**Radio-controlled rubber-tracked robot chassis**

**Who needs it**
- Builders of firefighting, inspection and rescue robots need an electric carrier under their own equipment.
- We build to order, usually one machine per customer, so equipment and controls vary. Volume is 60 a year.

**Carrying**
- Payload 100 kg, on a flat top of at least 400 x 900 mm, no higher than 400 mm.
- Customers' frames take M10 bolts.
- Equipment needs 24 V at 2.5 A and a CAN connection.

**Size and mass**
- At most 1250 long, 900 wide and 520 mm high.
- At most 350 kg without payload.

**Driving, fully laden**
- 48 V supply and 4 kW rated drive power.
- At least 1.5 m/s on level ground; turns on the spot.
- Climbs, descends and parks on 30 degree slopes. Climbs are up to 20 m long.
- Climbs a 100 mm kerb.
- Belly at least 80 mm above level ground.
- Rough ground must not jolt mounted instruments as it would on a rigid carriage.
- 1.5 hours of steady driving on level ground per charge.

**Environment and safety**
- Mud, rubble, hose water and shallow flooding: IP67.
- A stop button on the vehicle must work without software.
- A dead vehicle can be towed, and an unladen one lifted by crane.

**Service**
- No regular greasing.
- Customers replace tracks and worn parts with hand tools.

**Who makes it**
- A general engineering workshop with machining, sheet-metal, welding and assembly. Local suppliers offer castings, forgings, mouldings, extrusions, heat treatment, coating, electronics and standard drive components.

# The design

**What the ground asks**

I take 310 kg for the chassis, so 410 kg laden, or 4,022 N. A 30 degree slope pulls back with 2,011 N. Rolling resistance, assumed at 8%, adds about 280 N. Parking needs the slope force alone. At full suspension travel the stiffest spring gives 3 kN, which loads the arms and pins.

**Design decisions**

1. **A sealed box between two track frames.** The hull is 460 mm wide and each track 150 mm. Over the wheel caps the vehicle measures 802 mm. The inner caps clear the hull by 19 mm. Each running gear is a separate frame on four welded posts, so it can be built on a bench. Half the laden weight acts 95 mm from the wall: 2,011 x 95 / 4 = 48 N m per post, or 61 MPa if its 20 mm foot in the wall took it alone. A 20 mm square upright behind each post stiffens the 5 mm wall.

2. **Motors lengthwise.** An in-line drive would need 245 mm for motor and encoder, plus about 150 mm for its reducer. Two on the common sprocket axis need 790 mm. The hull is 450 mm inside, and the brief's width limit adds only about 100 mm. Right-angle reducers let the motors lie side by side.

3. **Drive torque.** Each 2 kW motor gives 6.4 N m; through 20:1 at 90% efficiency that is 115 N m continuous, with twice that for short periods. A twelve-tooth sprocket on 60 mm pitch advances the track 720 mm a turn, with a pitch radius of 114.6 mm.
   - Climb: 2,290 N x 0.1146 / 2 = 131 N m a side. This exceeds the continuous rating but is well below the peak.
   - Speed: 150 rpm x 0.72 m = 1.8 m/s.
   - Spot turn: the four ground wheels a side lie 190 mm from their middle on average. With friction of 0.8 and equal loads, 0.8 x 4,022 x 0.19 / 0.65 = 940 N a track. With rolling resistance that is about 126 N m a side, again a short overload.
   - Parking: the 10 N m motor brakes hold 200 N m a side against 115 needed. The reducer allows 260.

4. **Track pull stays off the reducer.** The sprocket shaft has its own two 6208 bearings in a housing on the wall. At peak, 2,007 N of drive and 1,600 N of track tension act 56 mm outside the outer bearing. That bends the 40 mm shaft to 32 MPa. The shaft is 42CrMo4. Its housing clamps the wall against an inner ring that also carries the reducer, so the welded hull needs no precision boring.

5. **Trailing arms with coil-over shocks.** Fixed wheels would pass every stone to the payload. A torsion bar with the rate and stress of the stiffer springs would be about 230 mm long. Only 130 mm lies between the hull and the frame's outer plate, so eight bars would need sealed passages through an IP67 wall. External shocks need none. A 185 mm arm gives 51 mm of wheel travel: 38 up and 13 down. Its two 5 mm S355 cheeks see about 40 MPa at the shock pin's hole at full bump.

6. **Two front wheels share a bogie.** A separate 185 mm arm for the raised lead wheel would have its pivot 84 mm from the idler axis, inside the rubber track. A short arm with a rocking pair fits under the idler axle. It also keeps the count at four shocks a side.

7. **Two spring rates.** Middle springs have 6 mm wire and about 47 N/mm; front and rear ones have 7 mm wire and about 81 N/mm, because they also resist pitching. The stiffer spring reaches 8 x 2,996 x 36 / (π x 7³) = 800 MPa, or 1,040 with curvature. It therefore uses quenched and tempered 54SiCr6, shot peened and preset. Its fatigue life under repeated full bumps isn't shown, and must be worked out with the spring maker.

8. **Twin wheel discs astride the guide horns.** The 100 mm discs run on sealed double-row bearings. PTFE-lined bushes carry the arms and shocks. Neither needs greasing.

9. **A screw sets track tension.** It moves the idler 10 mm forward and 30 mm back. With 2,007 N in the track during hard reversing, the two runs push the idler back with 1.45 x 2,007 = 2.9 kN. A lock nut holds the M16 screw, reached through a window in the side plates.

10. **A lid that sets its own squeeze.** Thirty M6 screws clamp the deck on 2 mm steel rings, which leave the 3 mm foam gasket squeezed by a third. The rail threads are blind. Eight blind M10 bosses stand 20 mm inside the rails' inner edges, where payload bends the plate little.

11. **Stopping and supply.** The battery sits in the nose opposite the rear drives. Its current passes a 125 A fuse, isolator and contactor. The stop button drops the driver's enable through a relay; about a second later another relay removes power and sets the brakes. On a slope nothing holds the vehicle once both brakes are free, so a taut line from uphill must hold it first, against 2,011 N at 30 degrees. Either end may point uphill, so the nose carries the same welded guard as the tail, with two 14 mm towing holes. A hand release on each motor frees its brake for towing, but it lies under the deck, which must come off first. That deck may carry 100 kg of equipment, so the towing need is missed. Before this design goes to the workshop, sealed pull cables through the tail wall must be added to work the releases from outside. Still to be worked out are the releases' pull and stroke, an anchor for each sheath, a catch that keeps both brakes free during the tow, and a route past the gearmotors and wiring. The cables add two passages to the IP67 test. The model doesn't yet have them. Main cables are 25 mm² for 92 A, motor leads 10 mm² for 46 A. The long runs tie to two bridges above the drives, and none crosses a moving joint.

**Making 60 a year**

- Hull, side plates and arm cheeks: laser-cut steel, folded where needed. Flat blanks suit changing orders and need no patterns or dies. Hull and arms are welded; precise pin holes are reamed afterwards.
- Wheels, caps, pins, shafts and bosses: turned from bar or tube. Wheels and caps are then drilled; the drive shaft is also milled, hardened and ground.
- Tension blocks and sliders: sawn and milled from C45.
- Sprockets: cut from 450 HB wear plate, so the teeth need no heat treatment.
- Bought: tracks, shocks, bearings, bushes, seals, motors, reducers, battery, driver and switchgear. Springs are coiled to order.

**Assembly**

1. Weld, anneal and coat the hull with its drive seats masked; fit the rear controls.
2. Lower in the gearmotors, then bolt on the bearing housings from outside.
3. Shrink on the sprocket hubs.
4. Build each track frame on its inner plate and bolt it to the posts.
5. Draw the idler back, slide on the track with its sprocket, then fit the outer discs and tension the track.
6. Fit battery, electrics tray and cables. Test direction, brakes and stop, then close the deck.

A track change means removing seven outer discs, the sprocket cover and the sprocket screws. I accept that work to have wheels on both sides of the horns.

Wheels, arms, shocks, side plates and drive cartridges with their hubs must be stocked as spares, with bearings and bushes pressed in. The short arm of a hex key reaches the housing screws through the 48 mm gap behind the hub's flange.

**Check against the brief**

| Target | Verdict |
|---|---|
| Length, width, height | Met: 1,125 with the idler fully forward, 802 and 462 mm, against 1,250, 900 and 520 |
| Own mass | Met: 310 kg against 350 |
| Payload 100 kg, M10 | M10 bosses provided; deck and suspension to be load-tested |
| Flat top | Met: 460 x 1,008 mm, at 345 mm; 400 x 900 needed, at 400 or lower |
| Equipment supply | 24 V at 3 A and CAN; its resetting fuse has little margin when hot, so to be tested |
| 48 V, 4 kW | Met: two 2 kW motors |
| Speed | Met: 1.8 m/s at rated motor speed, against 1.5 |
| Spot turn | Met on calculation at friction 0.8, as a short overload; other ground to be tested |
| 30 degree slope | Parking torque met. Descending torque met: 115 / 20 = 5.8 N m a motor against 6.4, even without friction. Climbing torque met only as a short overload, about 20 / 1.8 = 11 s for 20 m at rated speed. Heating, grip and the battery's uptake of braking current to be tested |
| 100 mm kerb | To be tested; the track face is steep where it meets the edge |
| Belly clearance | Met: about 95 mm laden, at rest, against 80. Even with soft springs throughout, at 0.75 leverage, the payload sinks the 100 mm belly only 981 / (8 x 47 x 0.75²) = 5 mm |
| Softer ride | Sprung at every ground wheel; to be tested |
| 1.5 hours | About 2 hours estimated from 1,940 Wh (48 V x 45 Ah, charged to 90%) at 970 W (322 N x 1.8 m/s at an assumed 70% efficiency, plus 48 V x 3 A for controls and equipment); to be tested |
| IP67 | To be tested, above all at the deck screws, where only 5 mm of foam lies on the inner side |
| Stop without software | Met by the relay circuit; timing to be tested |
| Towing, lifting | Lifting provided by deck bosses. Towing has guard holes at nose and tail, but isn't met while the brake release needs the deck off. Both to be load-tested |
| No greasing | Met at wheels and suspension. The drive bearings are sealed too; the reducers' lubrication interval must be confirmed by their maker |
| Hand-tool service | Met for tracks, sprockets and outer wheels. Inner wheels need the frame taken off; pressed bearings and bushes and the shrunk hub need a workshop, unless swapped as fitted spares |
| 60 a year | Processes suit it; not costed |

Two margins are thin. The track needs an estimated 42 mm of slack to jump a tooth, and all arms at full bump free 36 mm. Stretch uses up the difference, so the jump must be measured on a real track and a retensioning point worked out before release. The main fuse is below the drives' combined peak current, so long overloads will open it. Its melting curve must be checked against the climb, at about 92 x 131 / 115 = 105 A, and the driver's peak time set to suit.

design.py (build123d, millimetres) builds the pieces and their assembly, and ends with product, the parts list, where each made piece names the folder of its shop programs. Its other words: bodies: what moves as one, the first standing still; joins: how the copies of a body hold; joints: a tree, each at 0 in the pose drawn; stops: copies that meet at the end of a range; loops: pins that close a linkage; couples: gears, screws, belts and cables; springs: their two ends; order: each copy with the way it comes from, and how far; show: about six seconds of the product at work; carries: the load of its use; yearly: how many are made in a year; spec: the ratings, loads, sizes and flows of such a product; drives: what moves each axis; tools: tool points with their payload; harnesses: wires and cables with their ends, holds and runs, cut to length. Part 1 of 3:

FILE: design.py
"""Rubber-tracked robot chassis with Christie suspension. The nose points to -y; the left track runs at +x."""

import math
from collections import defaultdict, namedtuple

from build123d import *


def polar(origin, length, angle):
    return (origin[0] + length * math.cos(math.radians(angle)), origin[1] + length * math.sin(math.radians(angle)))


def heading(a, b):
    return math.degrees(math.atan2(b[1] - a[1], b[0] - a[0]))


def corner_angle(a, b, opposite):
    """The angle between sides a and b of a triangle."""
    return math.degrees(math.acos((a * a + b * b - opposite * opposite) / (2 * a * b)))


# A turned piece along z from `start`: steps outside and in the bore as (diameter, z at which the step ends),
# grooves as (diameter, from, to), the chamfer of its edges, and the radius of its rim.
Turned = namedtuple("Turned", "outside bore start grooves edge rim", defaults=((), 0, (), 0.5, 0))


def both_ends(steps, bore=0, groove=None):
    """A turned piece that is the same on both sides of z = 0; the steps run from the middle outward."""
    end = steps[-1][1]
    lower = [(d, -inner[1]) for (d, _), inner in zip(steps[:0:-1], steps[-2::-1])]
    grooves = [(groove[0], -groove[2], -groove[1]), groove] if groove else ()
    return Turned(lower + steps, [(bore, end)] if bore else (), -end, grooves)


# ---------------------------------------------------------------- standard screws
PITCH = {3: 0.5, 4: 0.7, 5: 0.8, 6: 1.0, 8: 1.25, 10: 1.5, 12: 1.75, 16: 2.0}
TAP_DRILL = {3: 2.5, 4: 3.3, 5: 4.2, 6: 5.0, 8: 6.8, 10: 8.5, 12: 10.2, 16: 14.0}
CLEAR = {3: 3.2, 4: 4.5, 5: 5.5, 6: 6.8, 8: 9.0, 10: 11.0, 12: 13.0}
KEY_AF = {3: 2.5, 4: 3, 5: 4, 6: 5, 8: 6, 10: 8, 12: 10}
CAP_HEAD = {3: 5.5, 4: 7, 5: 8.5, 6: 10, 8: 13, 10: 16, 12: 18}
SUNK_HEAD = 2.24  # ISO 10642: head diameter over thread diameter
DRILL_POINT = 0.3  # height of a 118 degree point over the drill's diameter

# ---------------------------------------------------------------- track, 150 x 60 x 41
TRACK_X = 325  # centre plane of each track
TRACK_W, TRACK_PITCH, TRACK_LINKS = 150, 60, 41
CARCASS, CARCASS_EDGE, CORD_DEPTH, TRACK_T = 18, 13, 8, 32  # heights over the running face
HORN_H, GROOVE_DEPTH, GROOVE_W = 22, 11.5, 20
LINK_BAR, BAR_RISE = 28, 6.5  # the steel bar that the teeth drive: its length, and how far it stands in from the running face
SIPE_W, SIPE_DEPTH, SIPE_PITCH = 1.2, 1, 4.4  # two fine grooves along each lug
BEDDING = 0.4  # how far the wheels sink into the rubber

# ---------------------------------------------------------------- running gear: places as (y, z)
WHEEL_D, IDLER_D = 100, 160
WHEEL_Z = TRACK_T + WHEEL_D / 2 - BEDDING
FRONT_WHEEL = (-338, WHEEL_Z)
ROAD_WHEELS = [(y, WHEEL_Z) for y in (-132, 62, 230)]
IDLER, ROLLER, SPROCKET = (-466, 274), (-76, 380), (386, 220)

ARM_LENGTH, ARM_DROP = 185, 48  # pivot to axle; degrees below level
EYE_REACH, EYE_LEAD = 103, 7.5  # pivot to the shock's lower eye; degrees above the arm's line
ARM_EYE = polar((0, 0), EYE_REACH, EYE_LEAD)
ARM_STAY, ARM_SLOT = (122, -4), (46, 0)
PIVOTS = [polar(wheel, ARM_LENGTH, 180 - ARM_DROP) for wheel in ROAD_WHEELS]
LOWER_EYES = [polar(pivot, EYE_REACH, EYE_LEAD - ARM_DROP) for pivot in PIVOTS]

BOGIE_LEG, BOGIE_SPREAD, BOGIE_DROP = 70, 95, 74  # pivot to each axle; between the legs; rear leg below level
BOGIE_RANGE = (-8, 0)  # on level ground it stands on its stop; a step lifts the lead wheel
BOGIE = polar(FRONT_WHEEL, BOGIE_LEG, 180 - BOGIE_DROP)
BOGIE_AXLES = [polar((0, 0), BOGIE_LEG, -BOGIE_DROP - BOGIE_SPREAD), polar((0, 0), BOGIE_LEG, -BOGIE_DROP)]
LEAD_WHEEL = polar(BOGIE, BOGIE_LEG, -BOGIE_DROP - BOGIE_SPREAD)
FRONT_DROP = 37  # the front arm lies behind the idler
FRONT_PIVOT = polar(BOGIE, EYE_REACH, 180 - FRONT_DROP)

SHOCK_LENGTH, SHOCK_LEAN, FRONT_LEAN = 125, 15, 24  # under the empty chassis, with 800 N in the track
SHOCK_DROOP, SHOCK_BUMP, PISTON_T = 10, 26, 8  # 51 of travel at a trailing wheel
UPPER_EYES = [polar(eye, SHOCK_LENGTH, 90 - SHOCK_LEAN) for eye in LOWER_EYES]
FRONT_UPPER_EYE = polar(BOGIE, SHOCK_LENGTH, 90 - FRONT_LEAN)
EYE_D, EYE_W, SHOCK_D, SHOCK_ROD_D = 22, 12, 27, 10  # the eye is 25.1 over its corners, and passes the 25.4 core of the preload nut
SPRING_BORE, SPRING_COILS, SPRING_FITTED, SPRING_FREE = 29, 6.5, 93, 104
# The end stations bear the track's pull and the pitching: laden on 30 degrees they use 13 of their 26 of bump.
MIDDLE_WIRE, END_WIRE = 6, 7  # 47 and 81 N/mm; 520 and 890 N as fitted
SPRING_GRADE = "54SiCr6 suspension wire, quenched and tempered, 1950 MPa"  # the spring steel of all eight coils, which are shot peened and preset
SPRING_D = SPRING_BORE + 2 * END_WIRE
SPRING_TOP, ADJUSTER_T, BUFFER_T, SPRING_SPIGOT, SPRING_SEAT_T = 15, 5, 6, 3, 3.5  # from the upper eye
SEAT_BEVEL = 3  # under the spring's seat, where it passes the welds of the bogie bosses
SPRING_FOOT = SPRING_TOP + SPRING_FITTED
BUFFER_TOP = SPRING_FOOT - SPRING_SPIGOT - BUFFER_T
CYLINDER_END = BUFFER_TOP - SHOCK_BUMP

# ---------------------------------------------------------------- running gear: distances from the track's centre plane
CHEEK_IN, CHEEK_T = 22, 5
PLATE_IN, PLATE_T = 29, 6
CHEEK_OUT, PLATE_OUT = CHEEK_IN + CHEEK_T, PLATE_IN + PLATE_T
WHEEL_IN, WHEEL_W, WHEEL_LIP, CAP_T = 42, 24, 2, 10
WHEEL_BEARING, IDLER_BEARING = (20, 47, 20.6), (25, 52, 20.6)  # 3204 and 3205: bore, outside, width
BEARING_IN = WHEEL_IN + WHEEL_LIP
BEARING_OUT = BEARING_IN + WHEEL_BEARING[2]
WHEEL_OUT = WHEEL_IN + WHEEL_W
JOURNAL_END, AXLE_END, RELIEF_W, TAB_KEYWAY = 61.5, 73, 3, 12
Lock = namedtuple("Lock", "thread pitch d nut_t washer_t keyway")  # DIN 981 nut on a DIN 5406 tab washer; keyway: width, depth
WHEEL_LOCK, IDLER_LOCK = Lock(20, 1.0, 32, 6, 1, (4, 2)), Lock(25, 1.5, 38, 7, 1.25, (5, 2.5))  # KM4, MB4 and KM5, MB5
CROSS_PIN = (6, 32)  # centres a wheel axle in its tube and holds it against the spanner; the roller's axle takes a tommy bar there
SLIP, RUN, WELD_GAP, PRESS = 0.02, 0.06, 0.3, 0.05  # fits, on the diameter
BORE_FIT, SHAFT_FIT = 0.015, 0.015  # N7 and m5, for the rings that turn; the bearings have C3 play

WHEEL_CAP_D, WHEEL_CAP_PCD, IDLER_CAP_D, IDLER_CAP_PCD = 68, 55, 96, 76
CAP_SCREWS, CAP_TAP_DEPTH = 4, 8
PIN_D, PIVOT_D, EYE_BORE, PIN_TAP_DEPTH = 14, 20, 16, 17
Bush = namedtuple("Bush", "bore d length flange_d flange_t")  # ISO 3547, bronze lined with PTFE: it needs no grease
PIVOT_BUSH, BOGIE_BUSH = Bush(PIVOT_D, 23, 21.5, 30, 1.5), Bush(PIN_D, EYE_BORE, 17, 22, 1)
THRUST_FACE, WIPER_CORD, BOGIE_BOSS_D = PLATE_IN - 0.3, 2.4, 22  # an O-ring round each flange seals the gap from cheek to plate
BOGIE_BOSS_IN = THRUST_FACE - BOGIE_BUSH.length
TUBE_D, BOSS_D, SPIGOT_D, POST_FOOT_D, STAY_TAP_DEPTH = 28, 30, 18, 20, 13
COLLAR_D, COLLAR_T = 26, 6
ROLLER_SEAT_D, SLIDER_BORE, SLOT_W = 28, 32, 31


def wheel_blank(d, bearing):
    return Turned([(d, WHEEL_W)], [(bearing[1] - 7, WHEEL_LIP), (bearing[1] - BORE_FIT, WHEEL_W)], rim=3)


def cap_blank(d, bearing, lock):
    """The spigot backs the bearing's outer ring, and the hollow takes the axle nut."""
    return Turned([(bearing[1] - 0.1, 0), (d, CAP_T)], [(lock.d + 6, CAP_T - 2)], BEARING_OUT - WHEEL_OUT, rim=1)


def axle_blank(middle, lock):
    relief = (round(lock.thread - 1.55 * lock.pitch, 1), JOURNAL_END, JOURNAL_END + RELIEF_W)
    return both_ends([*middle, (lock.thread - SLIP, AXLE_END)], groove=relief)


def sleeve_blank(reach):
    length = reach - EYE_W / 2 - 0.4
    return Turned([(18, length)], [(PIN_D + 0.2, length)], edge=0.3)


WHEEL, IDLER_WHEEL = wheel_blank(WHEEL_D, WHEEL_BEARING), wheel_blank(IDLER_D, IDLER_BEARING)
WHEEL_CAP, IDLER_CAP = cap_blank(WHEEL_CAP_D, WHEEL_BEARING, WHEEL_LOCK), cap_blank(IDLER_CAP_D, IDLER_BEARING, IDLER_LOCK)
WHEEL_AXLE = axle_blank([], WHEEL_LOCK)
ROLLER_AXLE = axle_blank([(34, PLATE_IN), (ROLLER_SEAT_D - 0.3, BEARING_IN)], WHEEL_LOCK)
IDLER_AXLE = axle_blank([(SLIDER_BORE + PRESS, PLATE_IN - 1), (SLOT_W - 0.5, BEARING_IN)], IDLER_LOCK)
AXLE_TUBE = both_ends([(34, CHEEK_IN), (TUBE_D, BEARING_IN)], WHEEL_BEARING[0])
BOGIE_TUBE = both_ends([(34, PLATE_IN), (TUBE_D, BEARING_IN)], WHEEL_BEARING[0])
PIVOT_BOSS = both_ends([(34, CHEEK_IN), (BOSS_D, THRUST_FACE - PIVOT_BUSH.flange_t)], PIVOT_BUSH.d)
BOGIE_BOSS_OUT = THRUST_FACE - BOGIE_BUSH.flange_t
BOGIE_BOSS = Turned([(26, CHEEK_IN), (BOGIE_BOSS_D, BOGIE_BOSS_OUT)], [(BOGIE_BUSH.d, BOGIE_BOSS_OUT)], BOGIE_BOSS_IN)
PIVOT_PIN = both_ends([(PIVOT_D - RUN, PLATE_IN), (PIN_D - RUN, PLATE_OUT - 0.5)])
UPPER_PIN_END = PLATE_OUT + 0.3  # it floats between its collars, in lined bushes in the shock's eye and in both plates
PIN_NIP = 0.05  # the lower pins end so far under their collars, which grip the plates: only the lined bushes turn on them
UPPER_PIN, LOWER_PIN, BOGIE_PIN = (both_ends([(PIN_D - RUN, reach)]) for reach in (UPPER_PIN_END, CHEEK_OUT - PIN_NIP, PLATE_OUT - PIN_NIP))
UPPER_SLEEVE, LOWER_SLEEVE, BOGIE_SLEEVE = sleeve_blank(PLATE_IN), sleeve_blank(CHEEK_IN), sleeve_blank(BOGIE_BOSS_IN)
STAY = both_ends([(12, CHEEK_IN)])
COLLAR = Turned([(COLLAR_D, COLLAR_T)])
FRAME_SPACER = both_ends([(24, PLATE_IN), (SPIGOT_D - 0.4, PLATE_IN + 2.5)], CLEAR[12])

# ---------------------------------------------------------------- side plate and tensioner
PLATE_TOP, PLATE_BOTTOM, PLATE_REAR, LOBE_R = 335, 240, 285, 25
POSTS = [(-272, 272), (-112, 272), (100, 275), (250, 285)]
STAYS = [(-304, 296), (-72, 270), (168, 268)]
SPARE_HOLES, SPARE_D = [(-218, 320), (-204, 303), (0, 305), (132, 320), (150, 312)], 10
SLACKEN, TIGHTEN = 30, 10  # the idler's travel back and forward
SLIDER_H, SLIDER_FRONT, SLIDER_REAR, SLIDER_W = 50, 27, 33, 2 * PLATE_IN - 0.6
SOCKET_D, SOCKET_DEPTH = 12, 14  # takes the jack screw's tip
BLOCK_T, BLOCK_H, BLOCK_SCREWS = 16, 50, 28
BLOCK_Y = IDLER[0] + SLIDER_REAR + SLACKEN + BLOCK_T / 2
BLOCK_HOLES = [(BLOCK_Y, IDLER[1] + way * BLOCK_SCREWS / 2) for way in (-1, 1)]
LOCK_NUT_T = 14.8  # ISO 4032 M16
JACK_LENGTH, JACK_AF, JACK_HEAD = SOCKET_DEPTH + SLACKEN + BLOCK_T + LOCK_NUT_T + TIGHTEN, 18, 10
JACK_NECK, JACK_RELIEF = (8, 3, 9.4), (13, JACK_LENGTH - 5, JACK_LENGTH)
JACK_SCREW = Turned([(SOCKET_D - 0.2, SOCKET_DEPTH + 0.5), (16, JACK_LENGTH)], grooves=[JACK_NECK, JACK_RELIEF], edge=1)
KEEPER_Y = SLIDER_REAR - SOCKET_DEPTH + sum(JACK_NECK[1:]) / 2  # the set screw that reaches into the neck
WINDOW_AT, WINDOW, WINDOW_R = (-356, 275), (60, 54), 12  # an open spanner of 24 enters here, and swings 30 degrees on the lock nut
FORK_AT, FORK_R = (IDLER[0] + SLACKEN, IDLER[1]), 48  # the plate's forked nose stays inside the guide horns with the idler right back
GUSSET_Z = 212  # the plate's lower edge under the window
PLATE_PINS, PLATE_BUSHES = [FRONT_PIVOT, *PIVOTS, *STAYS], [FRONT_UPPER_EYE, *UPPER_EYES]

# ---------------------------------------------------------------- hull
HULL_X, WALL, BEND_R = 230, 5, 6
INSIDE_X = HULL_X - WALL
NOSE_Y, TAIL_Y, BELLY_Z, RIM_Z = -506, 502, 100, 338
FLOOR_Z, SEAM_Y = BELLY_Z + WALL, -395
NOSE_LINE = [(NOSE_Y, RIM_Z), (NOSE_Y, 205), (-444, BELLY_Z), (SEAM_Y, BELLY_Z)]
FLOOR_LINE = [(SEAM_Y, BELLY_Z), (410, BELLY_Z), (TAIL_Y, 180), (TAIL_Y, RIM_Z)]
RAIL_W, RAIL_H, RAIL_TAP_DEPTH = 20, 16, 11
RAIL_X = INSIDE_X - RAIL_W / 2
HULL_Y, HULL_LENGTH = (NOSE_Y + TAIL_Y) / 2, TAIL_Y - NOSE_Y
SIDE_RAIL_LENGTH, CROSS_RAIL_LENGTH = HULL_LENGTH - 2 * WALL, 2 * (INSIDE_X - RAIL_W)
RAIL_Y = (SIDE_RAIL_LENGTH - RAIL_W) / 2
SIDE_RAIL_HOLES = [k * RAIL_Y / 5 for k in range(-5, 6)]
CROSS_RAIL_HOLES = [k * RAIL_X / 5 for k in (-3, -1, 1, 3)]
NOSE_RAIL_T, NOSE_RAIL_H = 6, 12
DECK_T, DECK_R = 5, 4
GASKET_T, DECK_SPACER = 3, (6.4, 10, 2)  # the screws clamp on steel rings, which leave the foam squeezed by a third
DECK_Z = RIM_Z + DECK_SPACER[2]
DECK_HOLES = ([(way * RAIL_X, y) for way in (-1, 1) for y in SIDE_RAIL_HOLES]
              + [(x, way * RAIL_Y) for way in (-1, 1) for x in CROSS_RAIL_HOLES])  # flush black screws
# Flush, blind M10 bosses in the deck take the payload, or eye bolts for lifting
DECK_BOSSES, DECK_BOSS_D, BOSS_TAP_DEPTH = [(x, y) for x in (-185, 185) for y in (-420, -140, 140, 420)], 18, 17
DECK_BOSS = Turned([(24, 0), (DECK_BOSS_D, DECK_T)], start=-21)
# The tail guard stands 14 beyond the controls, and its holes take towing shackles; the nose carries a second one
GUARD, GUARD_Z, TOW_X, TOW_D = (420, 35, 8), 240, 150, 14
POST_LENGTH, POST_TAP_DEPTH, FRAME_WASHER_T = TRACK_X - PLATE_OUT - HULL_X, 30, 6
FRAME_POST = Turned([(POST_FOOT_D, 0), (34, POST_LENGTH), (SPIGOT_D - 1, POST_LENGTH + 2.5)], start=-WALL)
RIB_H, RIB_SNIPE, UPRIGHT_W = 45, 12, 20

# ---------------------------------------------------------------- final drive; z is the distance from the hull's middle
TEETH, SPROCKET_T, TOOTH_H, TOOTH_TIP, FLANK = 12, 15, 17, 19, 15  # to ride over these teeth takes 42 of slack; all arms at bump free 36
SPROCKET_R = TEETH * TRACK_PITCH / (2 * math.pi) - CORD_DEPTH  # the track's running face
ROOT_R = SPROCKET_R - BAR_RISE  # the links' bars lie on this circle
SPROCKET_IN, SPROCKET_OUT = TRACK_X - SPROCKET_T / 2, TRACK_X + SPROCKET_T / 2
DRIVE_BEARING, SEAL = (40, 80, 18), (40, 62, 8)  # 6208 and DIN 3760
PILOT_D, DRIVE_PCD, HOUSING_SCREWS = 100, 130, 6
# The pad is finished loose and takes both pilots; the housing's screws clamp the wall between the two.
PAD_IN, PAD_D, PAD_SINK = 210, 158, (15, 9)
PAD_SCREWS, HEAD_POCKET = [(0, -DRIVE_PCD / 2), (0, DRIVE_PCD / 2)], (12, 4)  # two M6 keep the gearmotor on the wall while the housing is off
HOUSING_IN, HOUSING_FLANGE, HOUSING_OUT = 216, 242, 290
SHROUD_BORE, SHROUD_END, V_RING = 78, 300.5, (5, 7)  # a shroud 1 short of the hub's flange and a V-ring keep mud from the seal; the room is packed with grease
INNER_BEARING, OUTER_BEARING = 224, 260
BEARING_SHOULDER = OUTER_BEARING + DRIVE_BEARING[2]
O_RING, O_RING_GROOVE = (145, 3), (4, 2.3)  # in the face of the flange: width, depth
BONDED_RING, BONDED_LIP = (12.4, 16, 1.5), (10, 1.9)  # under each housing screw: the steel ring takes the preload, and its rubber lip seals
CIRCLIP_T, CIRCLIP_GROOVE = 2.5, (83.5, INNER_BEARING - 2.65, INNER_BEARING)  # DIN 472, 80 x 2.5
SHAFT_IN, SHAFT_OUT, INPUT_D, SEAT_D, SHAFT_TAP_DEPTH = 156, 334, 32, 35, 28
HUB_IN, HUB_OUT, HUB_D, HUB_FLANGE_T, HUB_PCD, HUB_SCREWS = 292, 335, 60, 16, 84, 6
KEY_W, KEY_H, KEY_DEPTH, HUB_KEY_DEPTH = 10, 8, 5, 3.3  # DIN 6885
HUB_FIT = 0.045  # H6/s6: the shrunk hub carries 500 N m by friction at the least, so reversals don't reach the key
KEYS = [(INPUT_D, 186, 50), (SEAT_D, 313, 36)]  # shaft diameter, middle, length
COVER_H, COVER_PCD, END_WASHER_T = 24, 116, 10
DRIVE_PAD = Turned([(PAD_D, INSIDE_X)], [(PILOT_D, INSIDE_X)], PAD_IN, edge=1)
DRIVE_HOUSING = Turned(
    [(PILOT_D - RUN, HULL_X), (PAD_D, HOUSING_FLANGE), (92, SHROUD_END)],
    [(DRIVE_BEARING[1], BEARING_SHOULDER), (70, BEARING_SHOULDER + 2), (54, HOUSING_OUT - SEAL[2]), (SEAL[1], HOUSING_OUT), (SHROUD_BORE, SHROUD_END)],
    HOUSING_IN, [CIRCLIP_GROOVE], 0.8)
DRIVE_SHAFT = Turned(
    [(INPUT_D - SLIP, INNER_BEARING - 2), (DRIVE_BEARING[0] + SHAFT_FIT, INNER_BEARING + DRIVE_BEARING[2]), (48, OUTER_BEARING),
     (DRIVE_BEARING[0] + SHAFT_FIT, HUB_IN), (SEAT_D + HUB_FIT, SHAFT_OUT)], start=SHAFT_IN, edge=0.8)
SPROCKET_HUB = Turned([(HUB_D, SPROCKET_IN - HUB_FLANGE_T), (128, SPROCKET_IN), (HUB_D - RUN, HUB_OUT)], [(SEAT_D, HUB_OUT)], HUB_IN)
SPROCKET_COVER = Turned([(132, COVER_H)], [(104, COVER_H - 3)], rim=1.5)
RING_GAP = OUTER_BEARING - INNER_BEARING - DRIVE_BEARING[2]
BEARING_SPACER = Turned([(DRIVE_BEARING[1] - 0.4, RING_GAP)], [(71, RING_GAP)])
END_WASHER = Turned([(48, END_WASHER_T)], [(CLEAR[12], END_WASHER_T)])
MOTOR_X, RATIO, REDUCER_W, REDUCER_REACH = 76, 20, 115, 150
MOTOR_W, MOTOR_PILOT, MOTOR_PCD, MOTOR_SHAFT = 130, 110, 145, (22, 55)  # 130 mm servo flange
MOTOR_FLANGE_T, MOTOR_LENGTH, ENCODER_LENGTH = 12, 205, 40
MOTOR_Y = SPROCKET[0] - REDUCER_REACH
PHASE_EXIT, ENCODER_EXIT, BRAKE_EXIT = (0, -85, 79), (14, -225, 52), (-14, -225, 52)
RELEASE_AT = (14, -192, 0)  # the knob that frees the brake for towing without power

# ---------------------------------------------------------------- electrics
BATTERY, BATTERY_Y, MAT_T = (360, 200, 185), -320, 2
BATTERY_Z = FLOOR_Z + MAT_T
BATTERY_POLES, CHARGE_PORT = {"plus": (-130, 45), "minus": (85, 45)}, (-162, 50)
POLE_H, LUG_T = 8, 2
RIB_YS = [BATTERY_Y - BATTERY[1] / 2 - WALL - 2, BATTERY_Y + BATTERY[1] / 2 + 2, 150]
BAR, BAR_POST_X, BAR_Y = (410, 30, 8), 192, BATTERY_Y - 25
FOAM_T, FOAM_FITTED = 6, 4  # the pad under the bar presses with about 650 N
BAR_Z = BATTERY_Z + BATTERY[2] + FOAM_FITTED
BATTERY_POST = (20, BAR_Z - FLOOR_Z)
TRAY, TRAY_Y, TRAY_Z = (400, 196, 8), -114, 215
LEDGE_W, LEDGE_T, LEDGE_X = 45, 12, 190
LEDGE_HOLE = INSIDE_X - LEDGE_W / 2 - LEDGE_X
TRAY_LEDGE, TRAY_LEDGE_YS, TRAY_LEDGE_HOLES, BRIDGE_LEDGE = 76, (-60, 60), (-26, 26), 30
TRAY_HOLES = [(way * LEDGE_X, y + hole) for way in (-1, 1) for y in TRAY_LEDGE_YS for hole in TRAY_LEDGE_HOLES]
BRIDGE, BRIDGE_YS, BRIDGE_Z = (400, 30, 3), (70, 290), 288
TIE_XS, TIE_SLOT, TIE_GAP = [way * x for way in (-1, 1) for x in (48, 120, 144, 168)], (4, 8), 12
DRIVER, DRIVER_AT = (130, 190, 50), (0, 0)  # on the tray
DRIVER_POLES = {"plus": (-45, -62), "minus": (-5, -62)}
PHASE_POLES = [(x, 45) for x in range(-50, 51, 20)]
DRIVER_SOCKETS = {"left encoder": (50, -5), "left brake": (24, -5), "right encoder": (-26, -5), "right brake": (-52, -5), "control": (42, -50)}
SOCKET_H = 7
FUSE_AT, FUSE_STUDS, FUSE_H = (-166, -10), 61, 32  # ANL fuse
CONTACTOR_AT, CONTACTOR_STUDS, CONTACTOR_H, COIL_LEADS_Z = (-116, 35), 28, 58, 28
AUX_FUSE_AT, AUX_FUSE_H = (-116, -80), 20
CONVERTER_AT, RECEIVER_AT = (112, 45), (170, 35)
BOARD, BOARD_AT, STANDOFF_H = (100, 94, 1.6), (128, -45), 10
BOARD_HOLES = [(x, y) for x in (-45, 45) for y in (-42, 42)]
FEET = {  # unit: its place on the tray, screw size, thickness of its feet, holes
    "Dual servo driver": (DRIVER_AT, 5, 6, [(x, y) for x in (-55, 55) for y in (-88, 88)]),
    "Main fuse": (FUSE_AT, 5, 6, [(0, -54), (0, 54)]),
    "Contactor": (CONTACTOR_AT, 5, 6, [(0, -34), (0, 34)]),
    "Control fuse": (AUX_FUSE_AT, 5, 6, [(-24, 0), (24, 0)]),
    "Converter": (CONVERTER_AT, 5, 6, [(-32, 0), (32, 0)]),
}
PANEL_Z = 290
PANEL = {"Charge socket": (-176, 22), "Isolator": (-100, 22), "Vent": (-40, 12), "Payload socket": (10, 22),
         "Reset button": (65, 22), "Stop button": (125, 22), "Aerial": (185, 12)}  # x, neck diameter
PANEL_PLAY, PANEL_DEPTH, SHORT_BARREL, PANEL_NUT_T, PANEL_SEAL_T, ISOLATOR_STUDS = 0.5, 42, 14, 5, 1.2, 26


# ================================================================ sketches and cutters
def outline(points):
    """A polygon; a third number rounds its corner."""
    with BuildSketch() as sketch:
        Polygon(*[p[:2] for p in points], align=None)
        for x, y, radius in (p for p in points if len(p) == 3):
            fillet(sketch.vertices().sort_by_distance((x, y, 0))[0], radius)
    return sketch.sketch


def wrap(circles):
    """A band round (centre, radius) circles, counterclockwise: each with the angles at which the band meets and leaves it."""
    leaves = [heading(a, b) - math.degrees(math.acos((ra - rb) / math.dist(a, b)))
              for (a, ra), (b, rb) in zip(circles, circles[1:] + circles[:1])]
    return [(centre, radius, leaves[k - 1], leaves[k - 1] + (leaves[k] - leaves[k - 1]) % 360) for k, (centre, radius) in enumerate(circles)]


def wrapped(circles):
    """The area inside that band."""
    arcs = wrap(circles)
    with BuildSketch() as sketch:
        with BuildLine():
            for (centre, radius, meets, leaves), following in zip(arcs, arcs[1:] + arcs[:1]):
                ThreePointArc(*[polar(centre, radius, a) for a in (meets, (meets + leaves) / 2, leaves)])
                Line(polar(centre, radius, leaves), polar(*following[:3]))
        make_face()
    return sketch.sketch


def lathe_corners(blank):
    """The half section of a turned piece, counterclockwise, as (radius, z, size of the corner's chamfer or rim radius)."""
    def side(steps):
        starts = [blank.start] + [z for _, z in steps]
        return [point for (d, z), start in zip(steps, starts) for point in ((d / 2, start), (d / 2, z))]

    end = blank.outside[-1][1]
    through = blank.bore and blank.bore[-1][1] == end
    points = side(blank.outside) + side(blank.bore if through else [*blank.bore, (0, end)])[::-1]
    largest, corners = max(r for r, _ in points), []
    for a, b, c in zip(points[-1:] + points, points, points[1:] + points[:1]):
        convex = b[0] > 0 and (b[0] - a[0]) * (c[1] - b[1]) > (b[1] - a[1]) * (c[0] - b[0])
        room = min(math.dist(a, b), math.dist(b, c)) > 2 * blank.edge
        corners.append((*b, (blank.rim if blank.rim and b[0] == largest else blank.edge) if convex and room else 0))
    return corners


def half_section(blank):
    with BuildSketch() as sketch:
        Polygon(*[corner[:2] for corner in lathe_corners(blank)], align=None)
        for r, z, size in (corner for corner in lathe_corners(blank) if corner[2]):
            (fillet if size == blank.rim else chamfer)(sketch.vertices().sort_by_distance((r, z, 0))[0], size)
        for d, start, end in blank.grooves:
            mouth = groove_mouth(blank, d, (start + end) / 2)
            with Locations(((d + mouth) / 4, (start + end) / 2)):
                Rectangle(abs(d - mouth) / 2, end - start, mode=Mode.SUBTRACT)
    return Plane.XZ * sketch.sketch


def groove_mouth(blank, d, z):
    """The diameter of the face, outside or in the bore, from which a groove is cut."""
    faces = [next(size for size, end in steps if end > z) for steps in (blank.outside, blank.bore) if steps]
    return min(faces, key=lambda size: abs(size - d))


def turned(blank):
    with BuildPart() as piece:
        revolve(half_section(blank), Axis.Z)
    return piece.part


def drill_depth(size, depth):
    """How deep the tap drill goes for a blind thread."""
    return depth + 2 * PITCH[size]


def tapped(size, depth):
    """The room of a blind tapped hole, from z = 0 down."""
    core, bottom = TAP_DRILL[size], drill_depth(size, depth)
    points = [(0, 0), (size / 2, 0), (size / 2, -depth), (core / 2, -depth), (core / 2, -bottom), (0, -bottom - DRILL_POINT * core)]
    return Solid.revolve(Face(Wire.make_polygon([(r, 0, z) for r, z in points])), 360, Axis.Z)


def circle_of(pcd, count, start=0):
    return [polar((0, 0), pcd / 2, start + 360 * k / count) for k in range(count)]


def at_height(points, z):
    return [(x, y, z) for x, y in points]


def both_faces(half):
    """The two ends of a piece that lies about z = 0, each looking outward."""
    return [Pos(0, 0, half), Rot(180, 0, 0) * Pos(0, 0, half)]


def folded(line):
    """The section of hull plate that is folded along `line`, its outside."""
    ways = [heading(a, b) for a, b in zip(line, line[1:])]
    inner = [polar(p, WALL / math.cos(math.radians(b - a) / 2), (a + b) / 2 + 90) for p, a, b in zip(line, ways[:1] + ways, ways + ways[-1:])]
    return outline(with_bends(line, BEND_R + WALL) + with_bends(inner, BEND_R)[::-1])


def with_bends(line, radius):
    return [line[0], *[(*p, radius) for p in line[1:-1]], line[-1]]


# ================================================================ hull
def make_hull_side():
    edge = outline(with_bends(NOSE_LINE[:-1] + FLOOR_LINE[1:], BEND_R + WALL))
    with BuildPart() as side:
        extrude(edge, WALL)
        with Locations(SPROCKET):
            Hole((PILOT_D + 1) / 2)
            with Locations(*circle_of(DRIVE_PCD, HOUSING_SCREWS)):
                Hole(CLEAR[10] / 2)
            with Locations(*PAD_SCREWS):
                Hole(CLEAR[6] / 2)
        with Locations(*POSTS):
            Hole((POST_FOOT_D + WELD_GAP) / 2)
    return side.part


def make_nose_plate():
    with BuildPart() as plate:
        extrude(Plane.YZ * folded(NOSE_LINE), INSIDE_X, both=True)
    return plate.part


def make_hull_floor():
    with BuildPart() as floor:
        extrude(Plane.YZ * folded(FLOOR_LINE), INSIDE_X, both=True)
        with BuildSketch(Plane.XZ.offset(-TAIL_Y)):
            for x, neck in PANEL.values():
                with Locations((x, PANEL_Z)):
                    Circle((neck + PANEL_PLAY) / 2)
        extrude(amount=WALL, mode=Mode.SUBTRACT)
    return floor.part


def make_rib():
    with BuildPart() as rib:
        with BuildSketch() as sketch:
            Rectangle(2 * INSIDE_X, RIB_H, align=(Align.CENTER, Align.MIN))
            chamfer(sketch.vertices().group_by(Axis.Y)[0], RIB_SNIPE)  # clears the floor's seams
        extrude(amount=WALL)
    return rib.part


def make_upright():
    """Stiffens the wall behind a frame post, from floor to rail"""
    with BuildPart() as bar:
        Box(UPRIGHT_W, UPRIGHT_W, RIM_Z - RAIL_H - FLOOR_Z, align=ON_BASE)
        chamfer(bar.edges().filter_by(Axis.Y).group_by(Axis.X)[-1], WALL)  # clears the wall's seams
    return bar.part


def rail(length, holes):
    """Blind threads keep the deck screws from letting water in."""
    with BuildPart() as bar:
        Box(RAIL_W, length, RAIL_H)
        with Locations(*[(0, y, RAIL_H / 2) for y in holes]):
            add(tapped(6, RAIL_TAP_DEPTH), mode=Mode.SUBTRACT)
    return bar.part


def make_side_rail():
    return rail(SIDE_RAIL_LENGTH, SIDE_RAIL_HOLES)


def make_cross_rail():
    return rail(CROSS_RAIL_LENGTH, CROSS_RAIL_HOLES)


def make_nose_rail():
    with BuildPart() as bar:
        Box(2 * HULL_X, NOSE_RAIL_T, NOSE_RAIL_H)
    return bar.part


def ledge(length, holes):
    with BuildPart() as bar:
        Box(LEDGE_W, length, LEDGE_T)
        with Locations(*[(-LEDGE_HOLE, y) for y in holes]):
            Hole(6 / 2)
    return bar.part


def make_tray_ledge():
    return ledge(TRAY_LEDGE, TRAY_LEDGE_HOLES)


def make_bridge_ledge():
    return ledge(BRIDGE_LEDGE, [0])


def make_frame_post():
    with BuildPart() as post:
        revolve(half_section(FRAME_POST), Axis.Z)
        with Locations((0, 0, FRAME_POST.outside[-1][1])):
            add(tapped(12, POST_TAP_DEPTH), mode=Mode.SUBTRACT)
    return post.part


def make_battery_post():
    with BuildPart() as post:
        with BuildSketch():
            Circle(BATTERY_POST[0] / 2)
        extrude(amount=BATTERY_POST[1])
        with Locations((0, 0, BATTERY_POST[1])):
            add(tapped(8, PIN_TAP_DEPTH), mode=Mode.SUBTRACT)
    return post.part


def make_drive_pad():
    with BuildPart() as pad:
        revolve(half_section(DRIVE_PAD), Axis.Z)
        with Locations(*at_height(circle_of(DRIVE_PCD, HOUSING_SCREWS), INSIDE_X)):
            Hole(10 / 2)
        with Locations(*at_height(PAD_SCREWS, INSIDE_X)):
            Hole(6 / 2)
        with Locations(*at_height(circle_of(DRIVE_PCD, 4, 45), INSIDE_X)):
            CounterBoreHole(CLEAR[8] / 2, PAD_SINK[0] / 2, PAD_SINK[1])
    return pad.part


def make_deck():
    with BuildPart() as deck:
        with BuildSketch():
            RectangleRounded(2 * HULL_X, HULL_LENGTH, DECK_R)
        extrude(amount=DECK_T)
        with Locations(*at_height(DECK_HOLES, DECK_T)):
            CounterSinkHole(CLEAR[6] / 2, SUNK_HEAD * 6 / 2, counter_sink_angle=90)
        with Locations(*DECK_BOSSES):
            Hole((DECK_BOSS_D + WELD_GAP) / 2)
    return deck.part


def make_deck_boss():
    with BuildPart() as boss:
        revolve(half_section(DECK_BOSS), Axis.Z)
        with Locations((0, 0, DECK_T)):
            add(tapped(10, BOSS_TAP_DEPTH), mode=Mode.SUBTRACT)
    return boss.part


def make_tail_guard():
    with BuildPart() as guard:
        with BuildSketch() as sketch:
            Rectangle(*GUARD[:2])
            fillet(sketch.vertices().group_by(Axis.Y)[-1], 20)
        extrude(amount=GUARD[2])
        with GridLocations(2 * TOW_X, 0, 2, 1):
            Hole(TOW_D / 2)
    return guard.part


def make_deck_gasket():
    with BuildPart() as gasket:
        with BuildSketch():
            RectangleRounded(2 * HULL_X - 2, HULL_LENGTH - 2, DECK_R)
            RectangleRounded(CROSS_RAIL_LENGTH, SIDE_RAIL_LENGTH - 2 * RAIL_W, DECK_R, mode=Mode.SUBTRACT)
            with Locations(*DECK_HOLES):
                Circle(DECK_SPACER[1] / 2, mode=Mode.SUBTRACT)
        extrude(amount=GASKET_T)
    return gasket.part


# ================================================================ side frames
def make_side_plate():
    beam = outline([(FORK_AT[0], FRONT_PIVOT[1] - LOBE_R + 2), (WINDOW_AT[0], GUSSET_Z), (PIVOTS[0][0], PLATE_BOTTOM), (PLATE_REAR - 23, PLATE_BOTTOM, 12),
                    (PLATE_REAR, 308, 15), (140, PLATE_TOP, 60), (WINDOW_AT[0], PLATE_TOP, 100), (FORK_AT[0], FORK_AT[1] + FORK_R - 1)])
    lobes = [wrapped([((y, z), LOBE_R), ((y + 24, z + 40), 16), ((y - 24, z + 40), 16)]) for y, z in [FRONT_PIVOT, *PIVOTS]]
    ear = wrapped([(ROLLER, LOBE_R - 1), ((ROLLER[0] - 40, PLATE_TOP - 20), 16), ((ROLLER[0] + 40, PLATE_TOP - 20), 16)])
    with BuildPart() as plate:
        with BuildSketch():
            add([beam, ear, *lobes])
            with Locations(FORK_AT):
                Circle(FORK_R)
            with Locations((FORK_AT[0] - FORK_R / 2, FORK_AT[1])):
                SlotCenterToCenter(FORK_R, SLOT_W, mode=Mode.SUBTRACT)
            with Locations(WINDOW_AT):
                RectangleRounded(*WINDOW, WINDOW_R, mode=Mode.SUBTRACT)
        extrude(amount=PLATE_T)
        for d, places in ((PIN_D, PLATE_PINS), (EYE_BORE, PLATE_BUSHES), (SPIGOT_D, POSTS), (ROLLER_SEAT_D, [ROLLER]),
                          (CLEAR[8], BLOCK_HOLES), (SPARE_D, SPARE_HOLES)):
            with Locations(*places):
                Hole(d / 2)
    return plate.part


def pin(blank, size, depth):
    """A pin that is tapped at both ends."""
    with BuildPart() as piece:
        revolve(half_section(blank), Axis.Z)
        with Locations(*both_faces(-blank.start)):
            add(tapped(size, depth), mode=Mode.SUBTRACT)
    return piece.part


def make_pivot_pin():
    return pin(PIVOT_PIN, 8, PIN_TAP_DEPTH)


def make_long_shock_pin():
    return pin(UPPER_PIN, 8, PIN_TAP_DEPTH)


def make_short_shock_pin():
    return pin(LOWER_PIN, 8, PIN_TAP_DEPTH)


def make_bogie_pin():
    return pin(BOGIE_PIN, 8, PIN_TAP_DEPTH)


def make_arm_stay():
    return pin(STAY, 6, STAY_TAP_DEPTH)


def make_long_sleeve():
    return turned(UPPER_SLEEVE)


def make_short_sleeve():
    return turned(LOWER_SLEEVE)


def make_frame_spacer():
    return turned(FRAME_SPACER)


def make_pin_collar():
    with BuildPart() as collar:
        revolve(half_section(COLLAR), Axis.Z)
        with Locations((0, 0, COLLAR_T)):
            CounterSinkHole(CLEAR[8] / 2, SUNK_HEAD * 8 / 2, counter_sink_angle=90)
    return collar.part


def make_tension_block():
    with BuildPart() as block:
        Box(BLOCK_T, BLOCK_H, 2 * PLATE_IN)
        with Locations(Plane.YZ):
            Hole(16 / 2)
        with Locations(*both_faces(PLATE_IN)), GridLocations(0, BLOCK_SCREWS, 1, 2):
            add(tapped(8, PIN_TAP_DEPTH), mode=Mode.SUBTRACT)
    return block.part


def make_idler_slider():
    with BuildPart() as slider:
        with Locations(((SLIDER_REAR - SLIDER_FRONT) / 2, 0)):
            Box(SLIDER_FRONT + SLIDER_REAR, SLIDER_H, SLIDER_W)
        Hole(SLIDER_BORE / 2)
        chamfer(slider.edges().filter_by(GeomType.CIRCLE), 0.5)
        with Locations(Plane.YZ.offset(SLIDER_REAR)):
            Hole(SOCKET_D / 2, SOCKET_DEPTH)
        with Locations(Plane.XZ.offset(-SLIDER_H / 2)), Locations((KEEPER_Y, 0)):
            Hole(6 / 2, SLIDER_H / 2)
    return slider.part


def make_jack_screw():
    with BuildPart() as screw:
        revolve(half_section(JACK_SCREW), Axis.Z)
        with BuildSketch(Plane.XY.offset(JACK_LENGTH)):
            RegularPolygon(JACK_AF / 2, 6, major_radius=False)
        extrude(amount=JACK_HEAD)
    return screw.part


# ================================================================ arms and bogie
def make_arm_cheek():
    edge = wrapped([((0, 0), 25), ((ARM_LENGTH, 0), 22), (ARM_EYE, 16)])
    with BuildPart() as cheek:
        with BuildSketch():
            add(edge)
            with Locations(ARM_SLOT):
                SlotOverall(28, 15, mode=Mode.SUBTRACT)
        extrude(amount=CHEEK_T)
        for d, place in ((BOSS_D + WELD_GAP, (0, 0)), (TUBE_D + WELD_GAP, (ARM_LENGTH, 0)), (PIN_D, ARM_EYE), (CLEAR[6], ARM_STAY)):
            with Locations(place):
                Hole(d / 2)
    return cheek.part


def make_front_cheek():
    """Its toe hangs between the bogie's tubes, and stops the bogie both ways"""
    eye, toe_reach, toe_r = (EYE_REACH, 0), 52, 9
    shy = corner_angle(BOGIE_LEG, toe_reach, max(BOGIE_TUBE.outside)[0] / 2 + toe_r)
    rear_leg = FRONT_DROP - BOGIE_DROP
    tips = [rear_leg - BOGIE_SPREAD + BOGIE_RANGE[1] + shy, rear_leg + BOGIE_RANGE[0] - shy]
    arm, toe = wrapped([((0, 0), 25), (eye, 19)]), wrapped([(eye, 17), *[(polar(eye, toe_reach, a), toe_r) for a in tips]])
    with BuildPart() as cheek:
        with BuildSketch():
            add([arm, toe])
        extrude(amount=CHEEK_T)
        Hole((BOSS_D + WELD_GAP) / 2)
        with Locations(eye):
            Hole((BOGIE_BOSS_D + WELD_GAP) / 2)
    return cheek.part


def make_bogie_plate():
    edge = wrapped([((0, 0), 18), *[(axle, 23) for axle in BOGIE_AXLES]])
    with BuildPart() as plate:
        extrude(edge, PLATE_T)
        Hole(PIN_D / 2)
        with Locations(*BOGIE_AXLES):
            Hole((TUBE_D + WELD_GAP) / 2)
    return plate.part


def make_pivot_boss():
    return turned(PIVOT_BOSS)


def cross_drilled(blank):
    with BuildPart() as piece:
        revolve(half_section(blank), Axis.Z)
        with Locations(Plane.YZ):
            Hole(CROSS_PIN[0] / 2)
    return piece.part


def make_axle_tube():
    return cross_drilled(AXLE_TUBE)


def make_bogie_tube():
    return cross_drilled(BOGIE_TUBE)


def make_bogie_boss():
    return turned(BOGIE_BOSS)


def make_bogie_sleeve():
    return turned(BOGIE_SLEEVE)


def make_shock_spring():
    return ring(SPRING_BORE, SPRING_BORE + 2 * MIDDLE_WIRE, SPRING_FITTED)


def make_end_spring():
    return ring(SPRING_BORE, SPRING_D, SPRING_FITTED)


# ================================================================ wheels
def wheel_disc(blank, pcd):
    with BuildPart() as wheel:
        revolve(half_section(blank), Axis.Z)
        with Locations(*at_height(circle_of(pcd, CAP_SCREWS, 45), WHEEL_W)):
            add(tapped(4, CAP_TAP_DEPTH), mode=Mode.SUBTRACT)
    return wheel.part


def hub_cap(blank, pcd, size):
    with BuildPart() as cap:
        revolve(half_section(blank), Axis.Z)
        with Locations(*at_height(circle_of(pcd, CAP_SCREWS, 45), blank.outside[-1][1])):
            CounterSinkHole(CLEAR[size] / 2, SUNK_HEAD * size / 2, counter_sink_angle=90)
    return cap.part


def make_road_wheel():
    return wheel_disc(WHEEL, WHEEL_CAP_PCD)


def make_idler_wheel():
    return wheel_disc(IDLER_WHEEL, IDLER_CAP_PCD)


def make_wheel_cap():
    return hub_cap(WHEEL_CAP, WHEEL_CAP_PCD, 4)


def make_idler_cap():
    return hub_cap(IDLER_CAP, IDLER_CAP_PCD, 4)


def keyed_axle(body, lock):
    """A keyway for the tab washer runs out through each thread."""
    width, depth = lock.keyway
    with BuildPart() as axle:
        add(body)
        with BuildSketch(Plane.YZ.offset(lock.thread / 2 - depth)), Locations((0, -AXLE_END), (0, AXLE_END)):
            SlotOverall(2 * TAB_KEYWAY, width, rotation=90)
        extrude(amount=depth, mode=Mode.SUBTRACT)
    return axle.part


def make_wheel_axle():
    return keyed_axle(cross_drilled(WHEEL_AXLE), WHEEL_LOCK)


def make_roller_axle():
    return keyed_axle(cross_drilled(ROLLER_AXLE), WHEEL_LOCK)


def make_idler_axle():
    return keyed_axle(turned(IDLER_AXLE), IDLER_LOCK)


# ================================================================ final drive
def make_drive_housing():
    with BuildPart() as housing:
        revolve(half_section(DRIVE_HOUSING), Axis.Z)
        with Locations(*at_height(circle_of(DRIVE_PCD, HOUSING_SCREWS), HOUSING_FLANGE)):
            Hole(CLEAR[10] / 2)
        with Locations(*at_height(PAD_SCREWS, HULL_X)):
            Cylinder(HEAD_POCKET[0] / 2, HEAD_POCKET[1], align=ON_BASE, mode=Mode.SUBTRACT)
        with BuildSketch(Plane.XY.offset(HULL_X)):
            Circle(O_RING[0] / 2 + O_RING_GROOVE[0])
            Circle(O_RING[0] / 2, mode=Mode.SUBTRACT)
        extrude(amount=O_RING_GROOVE[1], mode=Mode.SUBTRACT)
    return housing.part


def make_drive_shaft():
    with BuildPart() as shaft:
        revolve(half_section(DRIVE_SHAFT), Axis.Z)
        for d, middle, length in KEYS:
            with BuildSketch(Plane.YZ.offset(d / 2 - KEY_DEPTH)), Locations((0, middle)):
                SlotOverall(length, KEY_W, rotation=90)
            extrude(amount=KEY_H, mode=Mode.SUBTRACT)
        with Locations((0, 0, SHAFT_OUT)):
            add(tapped(12, SHAFT_TAP_DEPTH), mode=Mode.SUBTRACT)
    return shaft.part


def make_sprocket_hub():
    with BuildPart() as hub:
        revolve(half_section(SPROCKET_HUB), Axis.Z)
        with BuildSketch(Plane.XY.offset(HUB_IN)):
            Rectangle(SEAT_D / 2 + HUB_KEY_DEPTH, KEY_W, align=(Align.MIN, Align.CENTER))
        extrude(amount=HUB_OUT - HUB_IN, mode=Mode.SUBTRACT)
        with Locations(*at_height(circle_of(HUB_PCD, HUB_SCREWS), SPROCKET_IN)):
            Hole(10 / 2)
        with Locations(*at_height(circle_of(COVER_PCD, CAP_SCREWS, 45), SPROCKET_IN)):
            Hole(5 / 2)
    return hub.part


def make_sprocket():
    root, tip = ROOT_R - 2, ROOT_R + TOOTH_H
    foot = TOOTH_TIP / 2 + (tip - root) * math.tan(math.radians(FLANK))
    tooth = outline([(root, -foot), (tip, -TOOTH_TIP / 2, 3), (tip, TOOTH_TIP / 2, 3), (root, foot)])
    with BuildPart() as sprocket:
        with BuildSketch() as sketch:
            Circle(ROOT_R)
            with PolarLocations(0, TEETH):
                add(tooth)
            fillet([v for v in sketch.vertices() if math.hypot(v.X, v.Y) < ROOT_R + 1], 6)
        extrude(amount=SPROCKET_T)
        Hole(HUB_D / 2)
        with Locations(*circle_of(HUB_PCD, HUB_SCREWS)):
            Hole(CLEAR[10] / 2)
        with Locations(*circle_of(COVER_PCD, CAP_SCREWS, 45)):
            Hole(CLEAR[5] / 2)
    return sprocket.part


def make_sprocket_cover():
    return hub_cap(SPROCKET_COVER, COVER_PCD, 5)


def make_bearing_spacer():
    return turned(BEARING_SPACER)


def make_end_washer():
    return turned(END_WASHER)


# ================================================================ trays and board
def make_battery_mat():
    with BuildPart() as mat:
        with BuildSketch():
            RectangleRounded(BATTERY[0] - 10, BATTERY[1] - 14, 10)
        extrude(amount=MAT_T)
    return mat.part


def make_battery_pad():
    with BuildPart() as pad:
        with BuildSketch():
            RectangleRounded(BATTERY[0] - 20, BAR[1], 3)
        extrude(amount=FOAM_T)
    return pad.part


def make_battery_bar():
    with BuildPart() as bar:
        with BuildSketch():
            RectangleRounded(*BAR[:2], 5)
        extrude(amount=BAR[2])
        with GridLocations(2 * BAR_POST_X, 0, 2, 1):
            Hole(CLEAR[8] / 2)
    return bar.part


def tray_threads():
    """(size, x, y) of the tray's tapped holes."""
    units = [(at, size, holes) for at, size, _, holes in FEET.values()] + [(BOARD_AT, 3, BOARD_HOLES)]
    return [(size, at[0] + x, at[1] + y) for at, size, holes in units for x, y in holes]


def make_tray():
    """Carries the electrics, and spreads the driver's heat to the hull's walls."""
    with BuildPart() as tray:
        with BuildSketch():
            RectangleRounded(*TRAY[:2], 5)
        extrude(amount=TRAY[2])
        with Locations(*TRAY_HOLES):
            Hole(CLEAR[6] / 2)
        for size, x, y in tray_threads():
            with Locations((x, y)):
                Hole(size / 2)
    return tray.part


def make_cable_bridge():
    with BuildPart() as bridge:
        with BuildSketch():
            RectangleRounded(*BRIDGE[:2], 5)
            with Locations(*[(x, 0) for x in TIE_XS]), GridLocations(TIE_GAP, 0, 2, 1):
                RectangleRounded(*TIE_SLOT, 1.5, mode=Mode.SUBTRACT)
        extrude(amount=BRIDGE[2])
        with GridLocations(2 * LEDGE_X, 0, 2, 1):
            Hole(CLEAR[6] / 2)
    return bridge.part


def make_control_board():
    with BuildPart() as board:
        with BuildSketch():
            Rectangle(*BOARD[:2])
        extrude(amount=BOARD[2])
        with Locations(*BOARD_HOLES):
            Hole(CLEAR[3] / 2)
    return board.part


# ================================================================ bought: track
BEDDED_R = WHEEL_D / 2 - BEDDING
TRACK_WHEELS = [(IDLER, IDLER_D / 2 - BEDDING), (LEAD_WHEEL, BEDDED_R), (FRONT_WHEEL, BEDDED_R),
                (ROAD_WHEELS[-1], BEDDED_R), (SPROCKET, SPROCKET_R), (ROLLER, BEDDED_R)]
LINK_PHASE = 28  # from where the track meets the idler to the first link

def track_stations(offset):
    """(place on the running face, angle of the outward normal) at each pitch of the cords, `offset` pitches on from the links."""
    arcs, spans = wrap(TRACK_WHEELS), []
    for (centre, radius, meets, leaves), following in zip(arcs, arcs[1:] + arcs[:1]):
        spans.append((math.radians(leaves - meets) * (radius + CORD_DEPTH), math.dist(polar(centre, radius, leaves), polar(*following[:3]))))
    total, stations = sum(map(sum, spans)), []
    for link in range(TRACK_LINKS):
        run = (LINK_PHASE + (link + offset) * total / TRACK_LINKS) % total
        for (centre, radius, meets, leaves), (bent, straight) in zip(arcs, spans):
            if 0 <= run < bent + straight:
                angle = meets + (leaves - meets) * min(run / bent, 1)
                stations.append((polar(polar(centre, radius, angle), max(run - bent, 0), angle + 90), angle))
            run -= bent + straight
    return stations


def frustum(lower, upper):
    """A block between two rectangles, each (x0, x1, y0, y1, z)."""
    return Solid.make_loft([Wire.make_polygon([(x0, y0, z), (x1, y0, z), (x1, y1, z), (x0, y1, z)]) for x0, x1, y0, y1, z in (lower, upper)], True)


def make_track():
    def frames(offset):
        return [Pos(0, *place) * Rot(angle - 90, 0, 0) for place, angle in track_stations(offset)]

    half = TRACK_W / 2
    side = [(GROOVE_W / 2, GROOVE_DEPTH), (GROOVE_W / 2, 0), (half, 0), (half, CARCASS_EDGE), (half - 25, CARCASS), (7, CARCASS), (5, CARCASS - 2)]
    start = Plane((0, ROAD_WHEELS[-1][0], TRACK_T), x_dir=(1, 0, 0), z_dir=(0, 1, 0))
    section = start * outline(side + [(-x, h) for x, h in side[::-1]])
    path = (Plane.YZ * wrapped(TRACK_WHEELS)).wire()
    lug = frustum((8, half - 0.5, -15, 15, 11), (14, half - 19, -6, 6, TRACK_T))
    stem = frustum((17, 39, -30, 0, 10), (22, 34, -21, 0, TRACK_T))
    horn = frustum((16, 31, -5, 5, -HORN_H), (11, 39, -19, 19, 4))
    sipes = [Pos(0, way * SIPE_PITCH / 2, TRACK_T) * Box(TRACK_W, SIPE_W, 2 * SIPE_DEPTH) for way in (-1, 1)]
    link = [lug + stem - sipes, horn]
    link += [solid.mirror(Plane.YZ) for solid in link]
    bar_h = BAR_RISE + GROOVE_DEPTH + 1  # its back is bedded in the rubber
    bar = extrude(Plane.YZ * Pos(0, bar_h / 2 - BAR_RISE) * SlotOverall(LINK_BAR, bar_h), GROOVE_W, both=True)
    with BuildPart() as track:
        sweep(section, path)
        with Locations(*frames(0)):
            add([*link, bar])  # the sprocket's teeth enter the groove between the bars
        split(bisect_by=Plane.XY.offset(0.01))  # the floor flattens the lugs
    return track.part


# ================================================================ bought: shock absorber, along z from its upper eye
ON_BASE = (Align.CENTER, Align.CENTER, Align.MIN)
HANGING = (Align.CENTER, Align.CENTER, Align.MAX)


def rod(d, start, end, axis=(0, 0, 1), at=(0, 0, 0)):
    """A cylinder from `start` to `end` along an axis through `at`."""
    return Solid.make_cylinder(d / 2, end - start, Plane(Vector(at) + Vector(axis) * start, z_dir=axis))


def make_shock_body():
    with BuildPart() as body:
        add([rod(SHOCK_D, SPRING_TOP - ADJUSTER_T, CYLINDER_END), rod(EYE_D, -EYE_W / 2, EYE_W / 2, (1, 0, 0))])
        add([rod(EYE_BORE, -EYE_W, EYE_W, (1, 0, 0)), rod(22, SPRING_TOP, CYLINDER_END - 6), rod(SHOCK_ROD_D + 0.1, SPRING_TOP, CYLINDER_END)],
            mode=Mode.SUBTRACT)
    return body.part


def make_shock_rod():
    eye, underside = (0, 0, SHOCK_LENGTH), CYLINDER_END - 6 - SHOCK_DROOP
    with BuildPart() as piston:
        add([rod(21.9, underside - PISTON_T, underside), rod(SHOCK_ROD_D, underside, SPRING_FOOT),
             rod(SPRING_D - 1, SPRING_FOOT, SPRING_FOOT + SPRING_SEAT_T), rod(EYE_W - 1, SPRING_FOOT, SHOCK_LENGTH),
             rod(EYE_D, -EYE_W / 2, EYE_W / 2, (1, 0, 0), eye)])
        rims = piston.edges().filter_by(GeomType.CIRCLE).group_by(SortBy.RADIUS)[-1]
        chamfer(rims.sort_by(Axis.Z)[-1], SEAT_BEVEL)
        add(rod(SPRING_BORE - 0.6, SPRING_FOOT - SPRING_SPIGOT, SPRING_FOOT))  # centres the spring
        add(rod(EYE_BORE, -EYE_W, EYE_W, (1, 0, 0), eye), mode=Mode.SUBTRACT)
    return piston.part


def slotted_nut(bore, d, height, slots):
    with BuildPart() as nut:
        with BuildSketch():
            Circle(d / 2)
            Circle(bore / 2, mode=Mode.SUBTRACT)
            with PolarLocations(d / 2, slots):
                Rectangle(4, 4, mode=Mode.SUBTRACT)
        extrude(amount=height)
    return nut.part


# ================================================================ bought: reducer about the crossing of its shafts, motor about its flange
X_AXIS, Y_AXIS = (1, 0, 0), (0, 1, 0)
REDUCER_FACE = PAD_IN - MOTOR_X
REDUCER_HOLES, MOTOR_HOLES = circle_of(DRIVE_PCD, 4, 45), circle_of(MOTOR_PCD, 4, 45)
HOLLOW_START = SHAFT_IN - MOTOR_X - 2


def make_reducer_case():
    with BuildPart() as case:
        Box(REDUCER_W, REDUCER_W, REDUCER_W)
        chamfer(case.edges().filter_by(Axis.X), 10)
        with BuildSketch(Plane.YZ.offset(REDUCER_FACE)):
            RectangleRounded(REDUCER_W, REDUCER_W, 8)
        extrude(amount=-16)
        with BuildSketch(Plane.XZ.offset(REDUCER_REACH)):
            RectangleRounded(MOTOR_W, MOTOR_W, 8)
        extrude(amount=-22)
        add([rod(110, 0, REDUCER_FACE, X_AXIS), rod(PILOT_D - RUN, 0, REDUCER_FACE + 5, X_AXIS), rod(92, -REDUCER_REACH, 0, Y_AXIS)])
        add([rod(50.1, HOLLOW_START - 8.1, REDUCER_FACE + 5, X_AXIS), rod(30.1, 0, HOLLOW_START, X_AXIS), rod(70.1, 29.9, 60.1, X_AXIS),
             rod(MOTOR_PILOT, -REDUCER_REACH, 7 - REDUCER_REACH, Y_AXIS), rod(40.1, -REDUCER_REACH, -84.9, Y_AXIS),
             rod(22.1, -90, 1, Y_AXIS), rod(50.1, -60.1, -39.9, Y_AXIS)], mode=Mode.SUBTRACT)
        add([rod(8, REDUCER_FACE - 16, REDUCER_FACE, X_AXIS, (0, y, z)) for y, z in REDUCER_HOLES], mode=Mode.SUBTRACT)
        add([rod(8, -REDUCER_REACH, 18 - REDUCER_REACH, Y_AXIS, (x, 0, z)) for x, z in MOTOR_HOLES], mode=Mode.SUBTRACT)
    return case.part


def make_reducer_output():
    with BuildPart() as shaft:
        add([rod(50, HOLLOW_START - 8, REDUCER_FACE + 5, X_AXIS), rod(30, 12, HOLLOW_START, X_AXIS), rod(70, 30, 60, X_AXIS)])
        with BuildSketch(Plane.YZ.offset(HOLLOW_START)):
            Circle(INPUT_D / 2)
            Rectangle(INPUT_D / 2 + HUB_KEY_DEPTH, KEY_W, align=(Align.MIN, Align.CENTER))
        extrude(amount=REDUCER_FACE, mode=Mode.SUBTRACT)
    return shaft.part


def make_reducer_input():
    with BuildPart() as hub:
        add([rod(40, 9 - REDUCER_REACH, -85, Y_AXIS), rod(22, -90, 0, Y_AXIS), rod(50, -60, -40, Y_AXIS)])
        with BuildSketch(Plane.XZ.offset(REDUCER_REACH)):
            Circle(MOTOR_SHAFT[0] / 2)
            Rectangle(6, MOTOR_SHAFT[0] / 2 + 2.8, align=(Align.CENTER, Align.MIN))
        extrude(amount=-MOTOR_SHAFT[1] - 2, mode=Mode.SUBTRACT)
    return hub.part
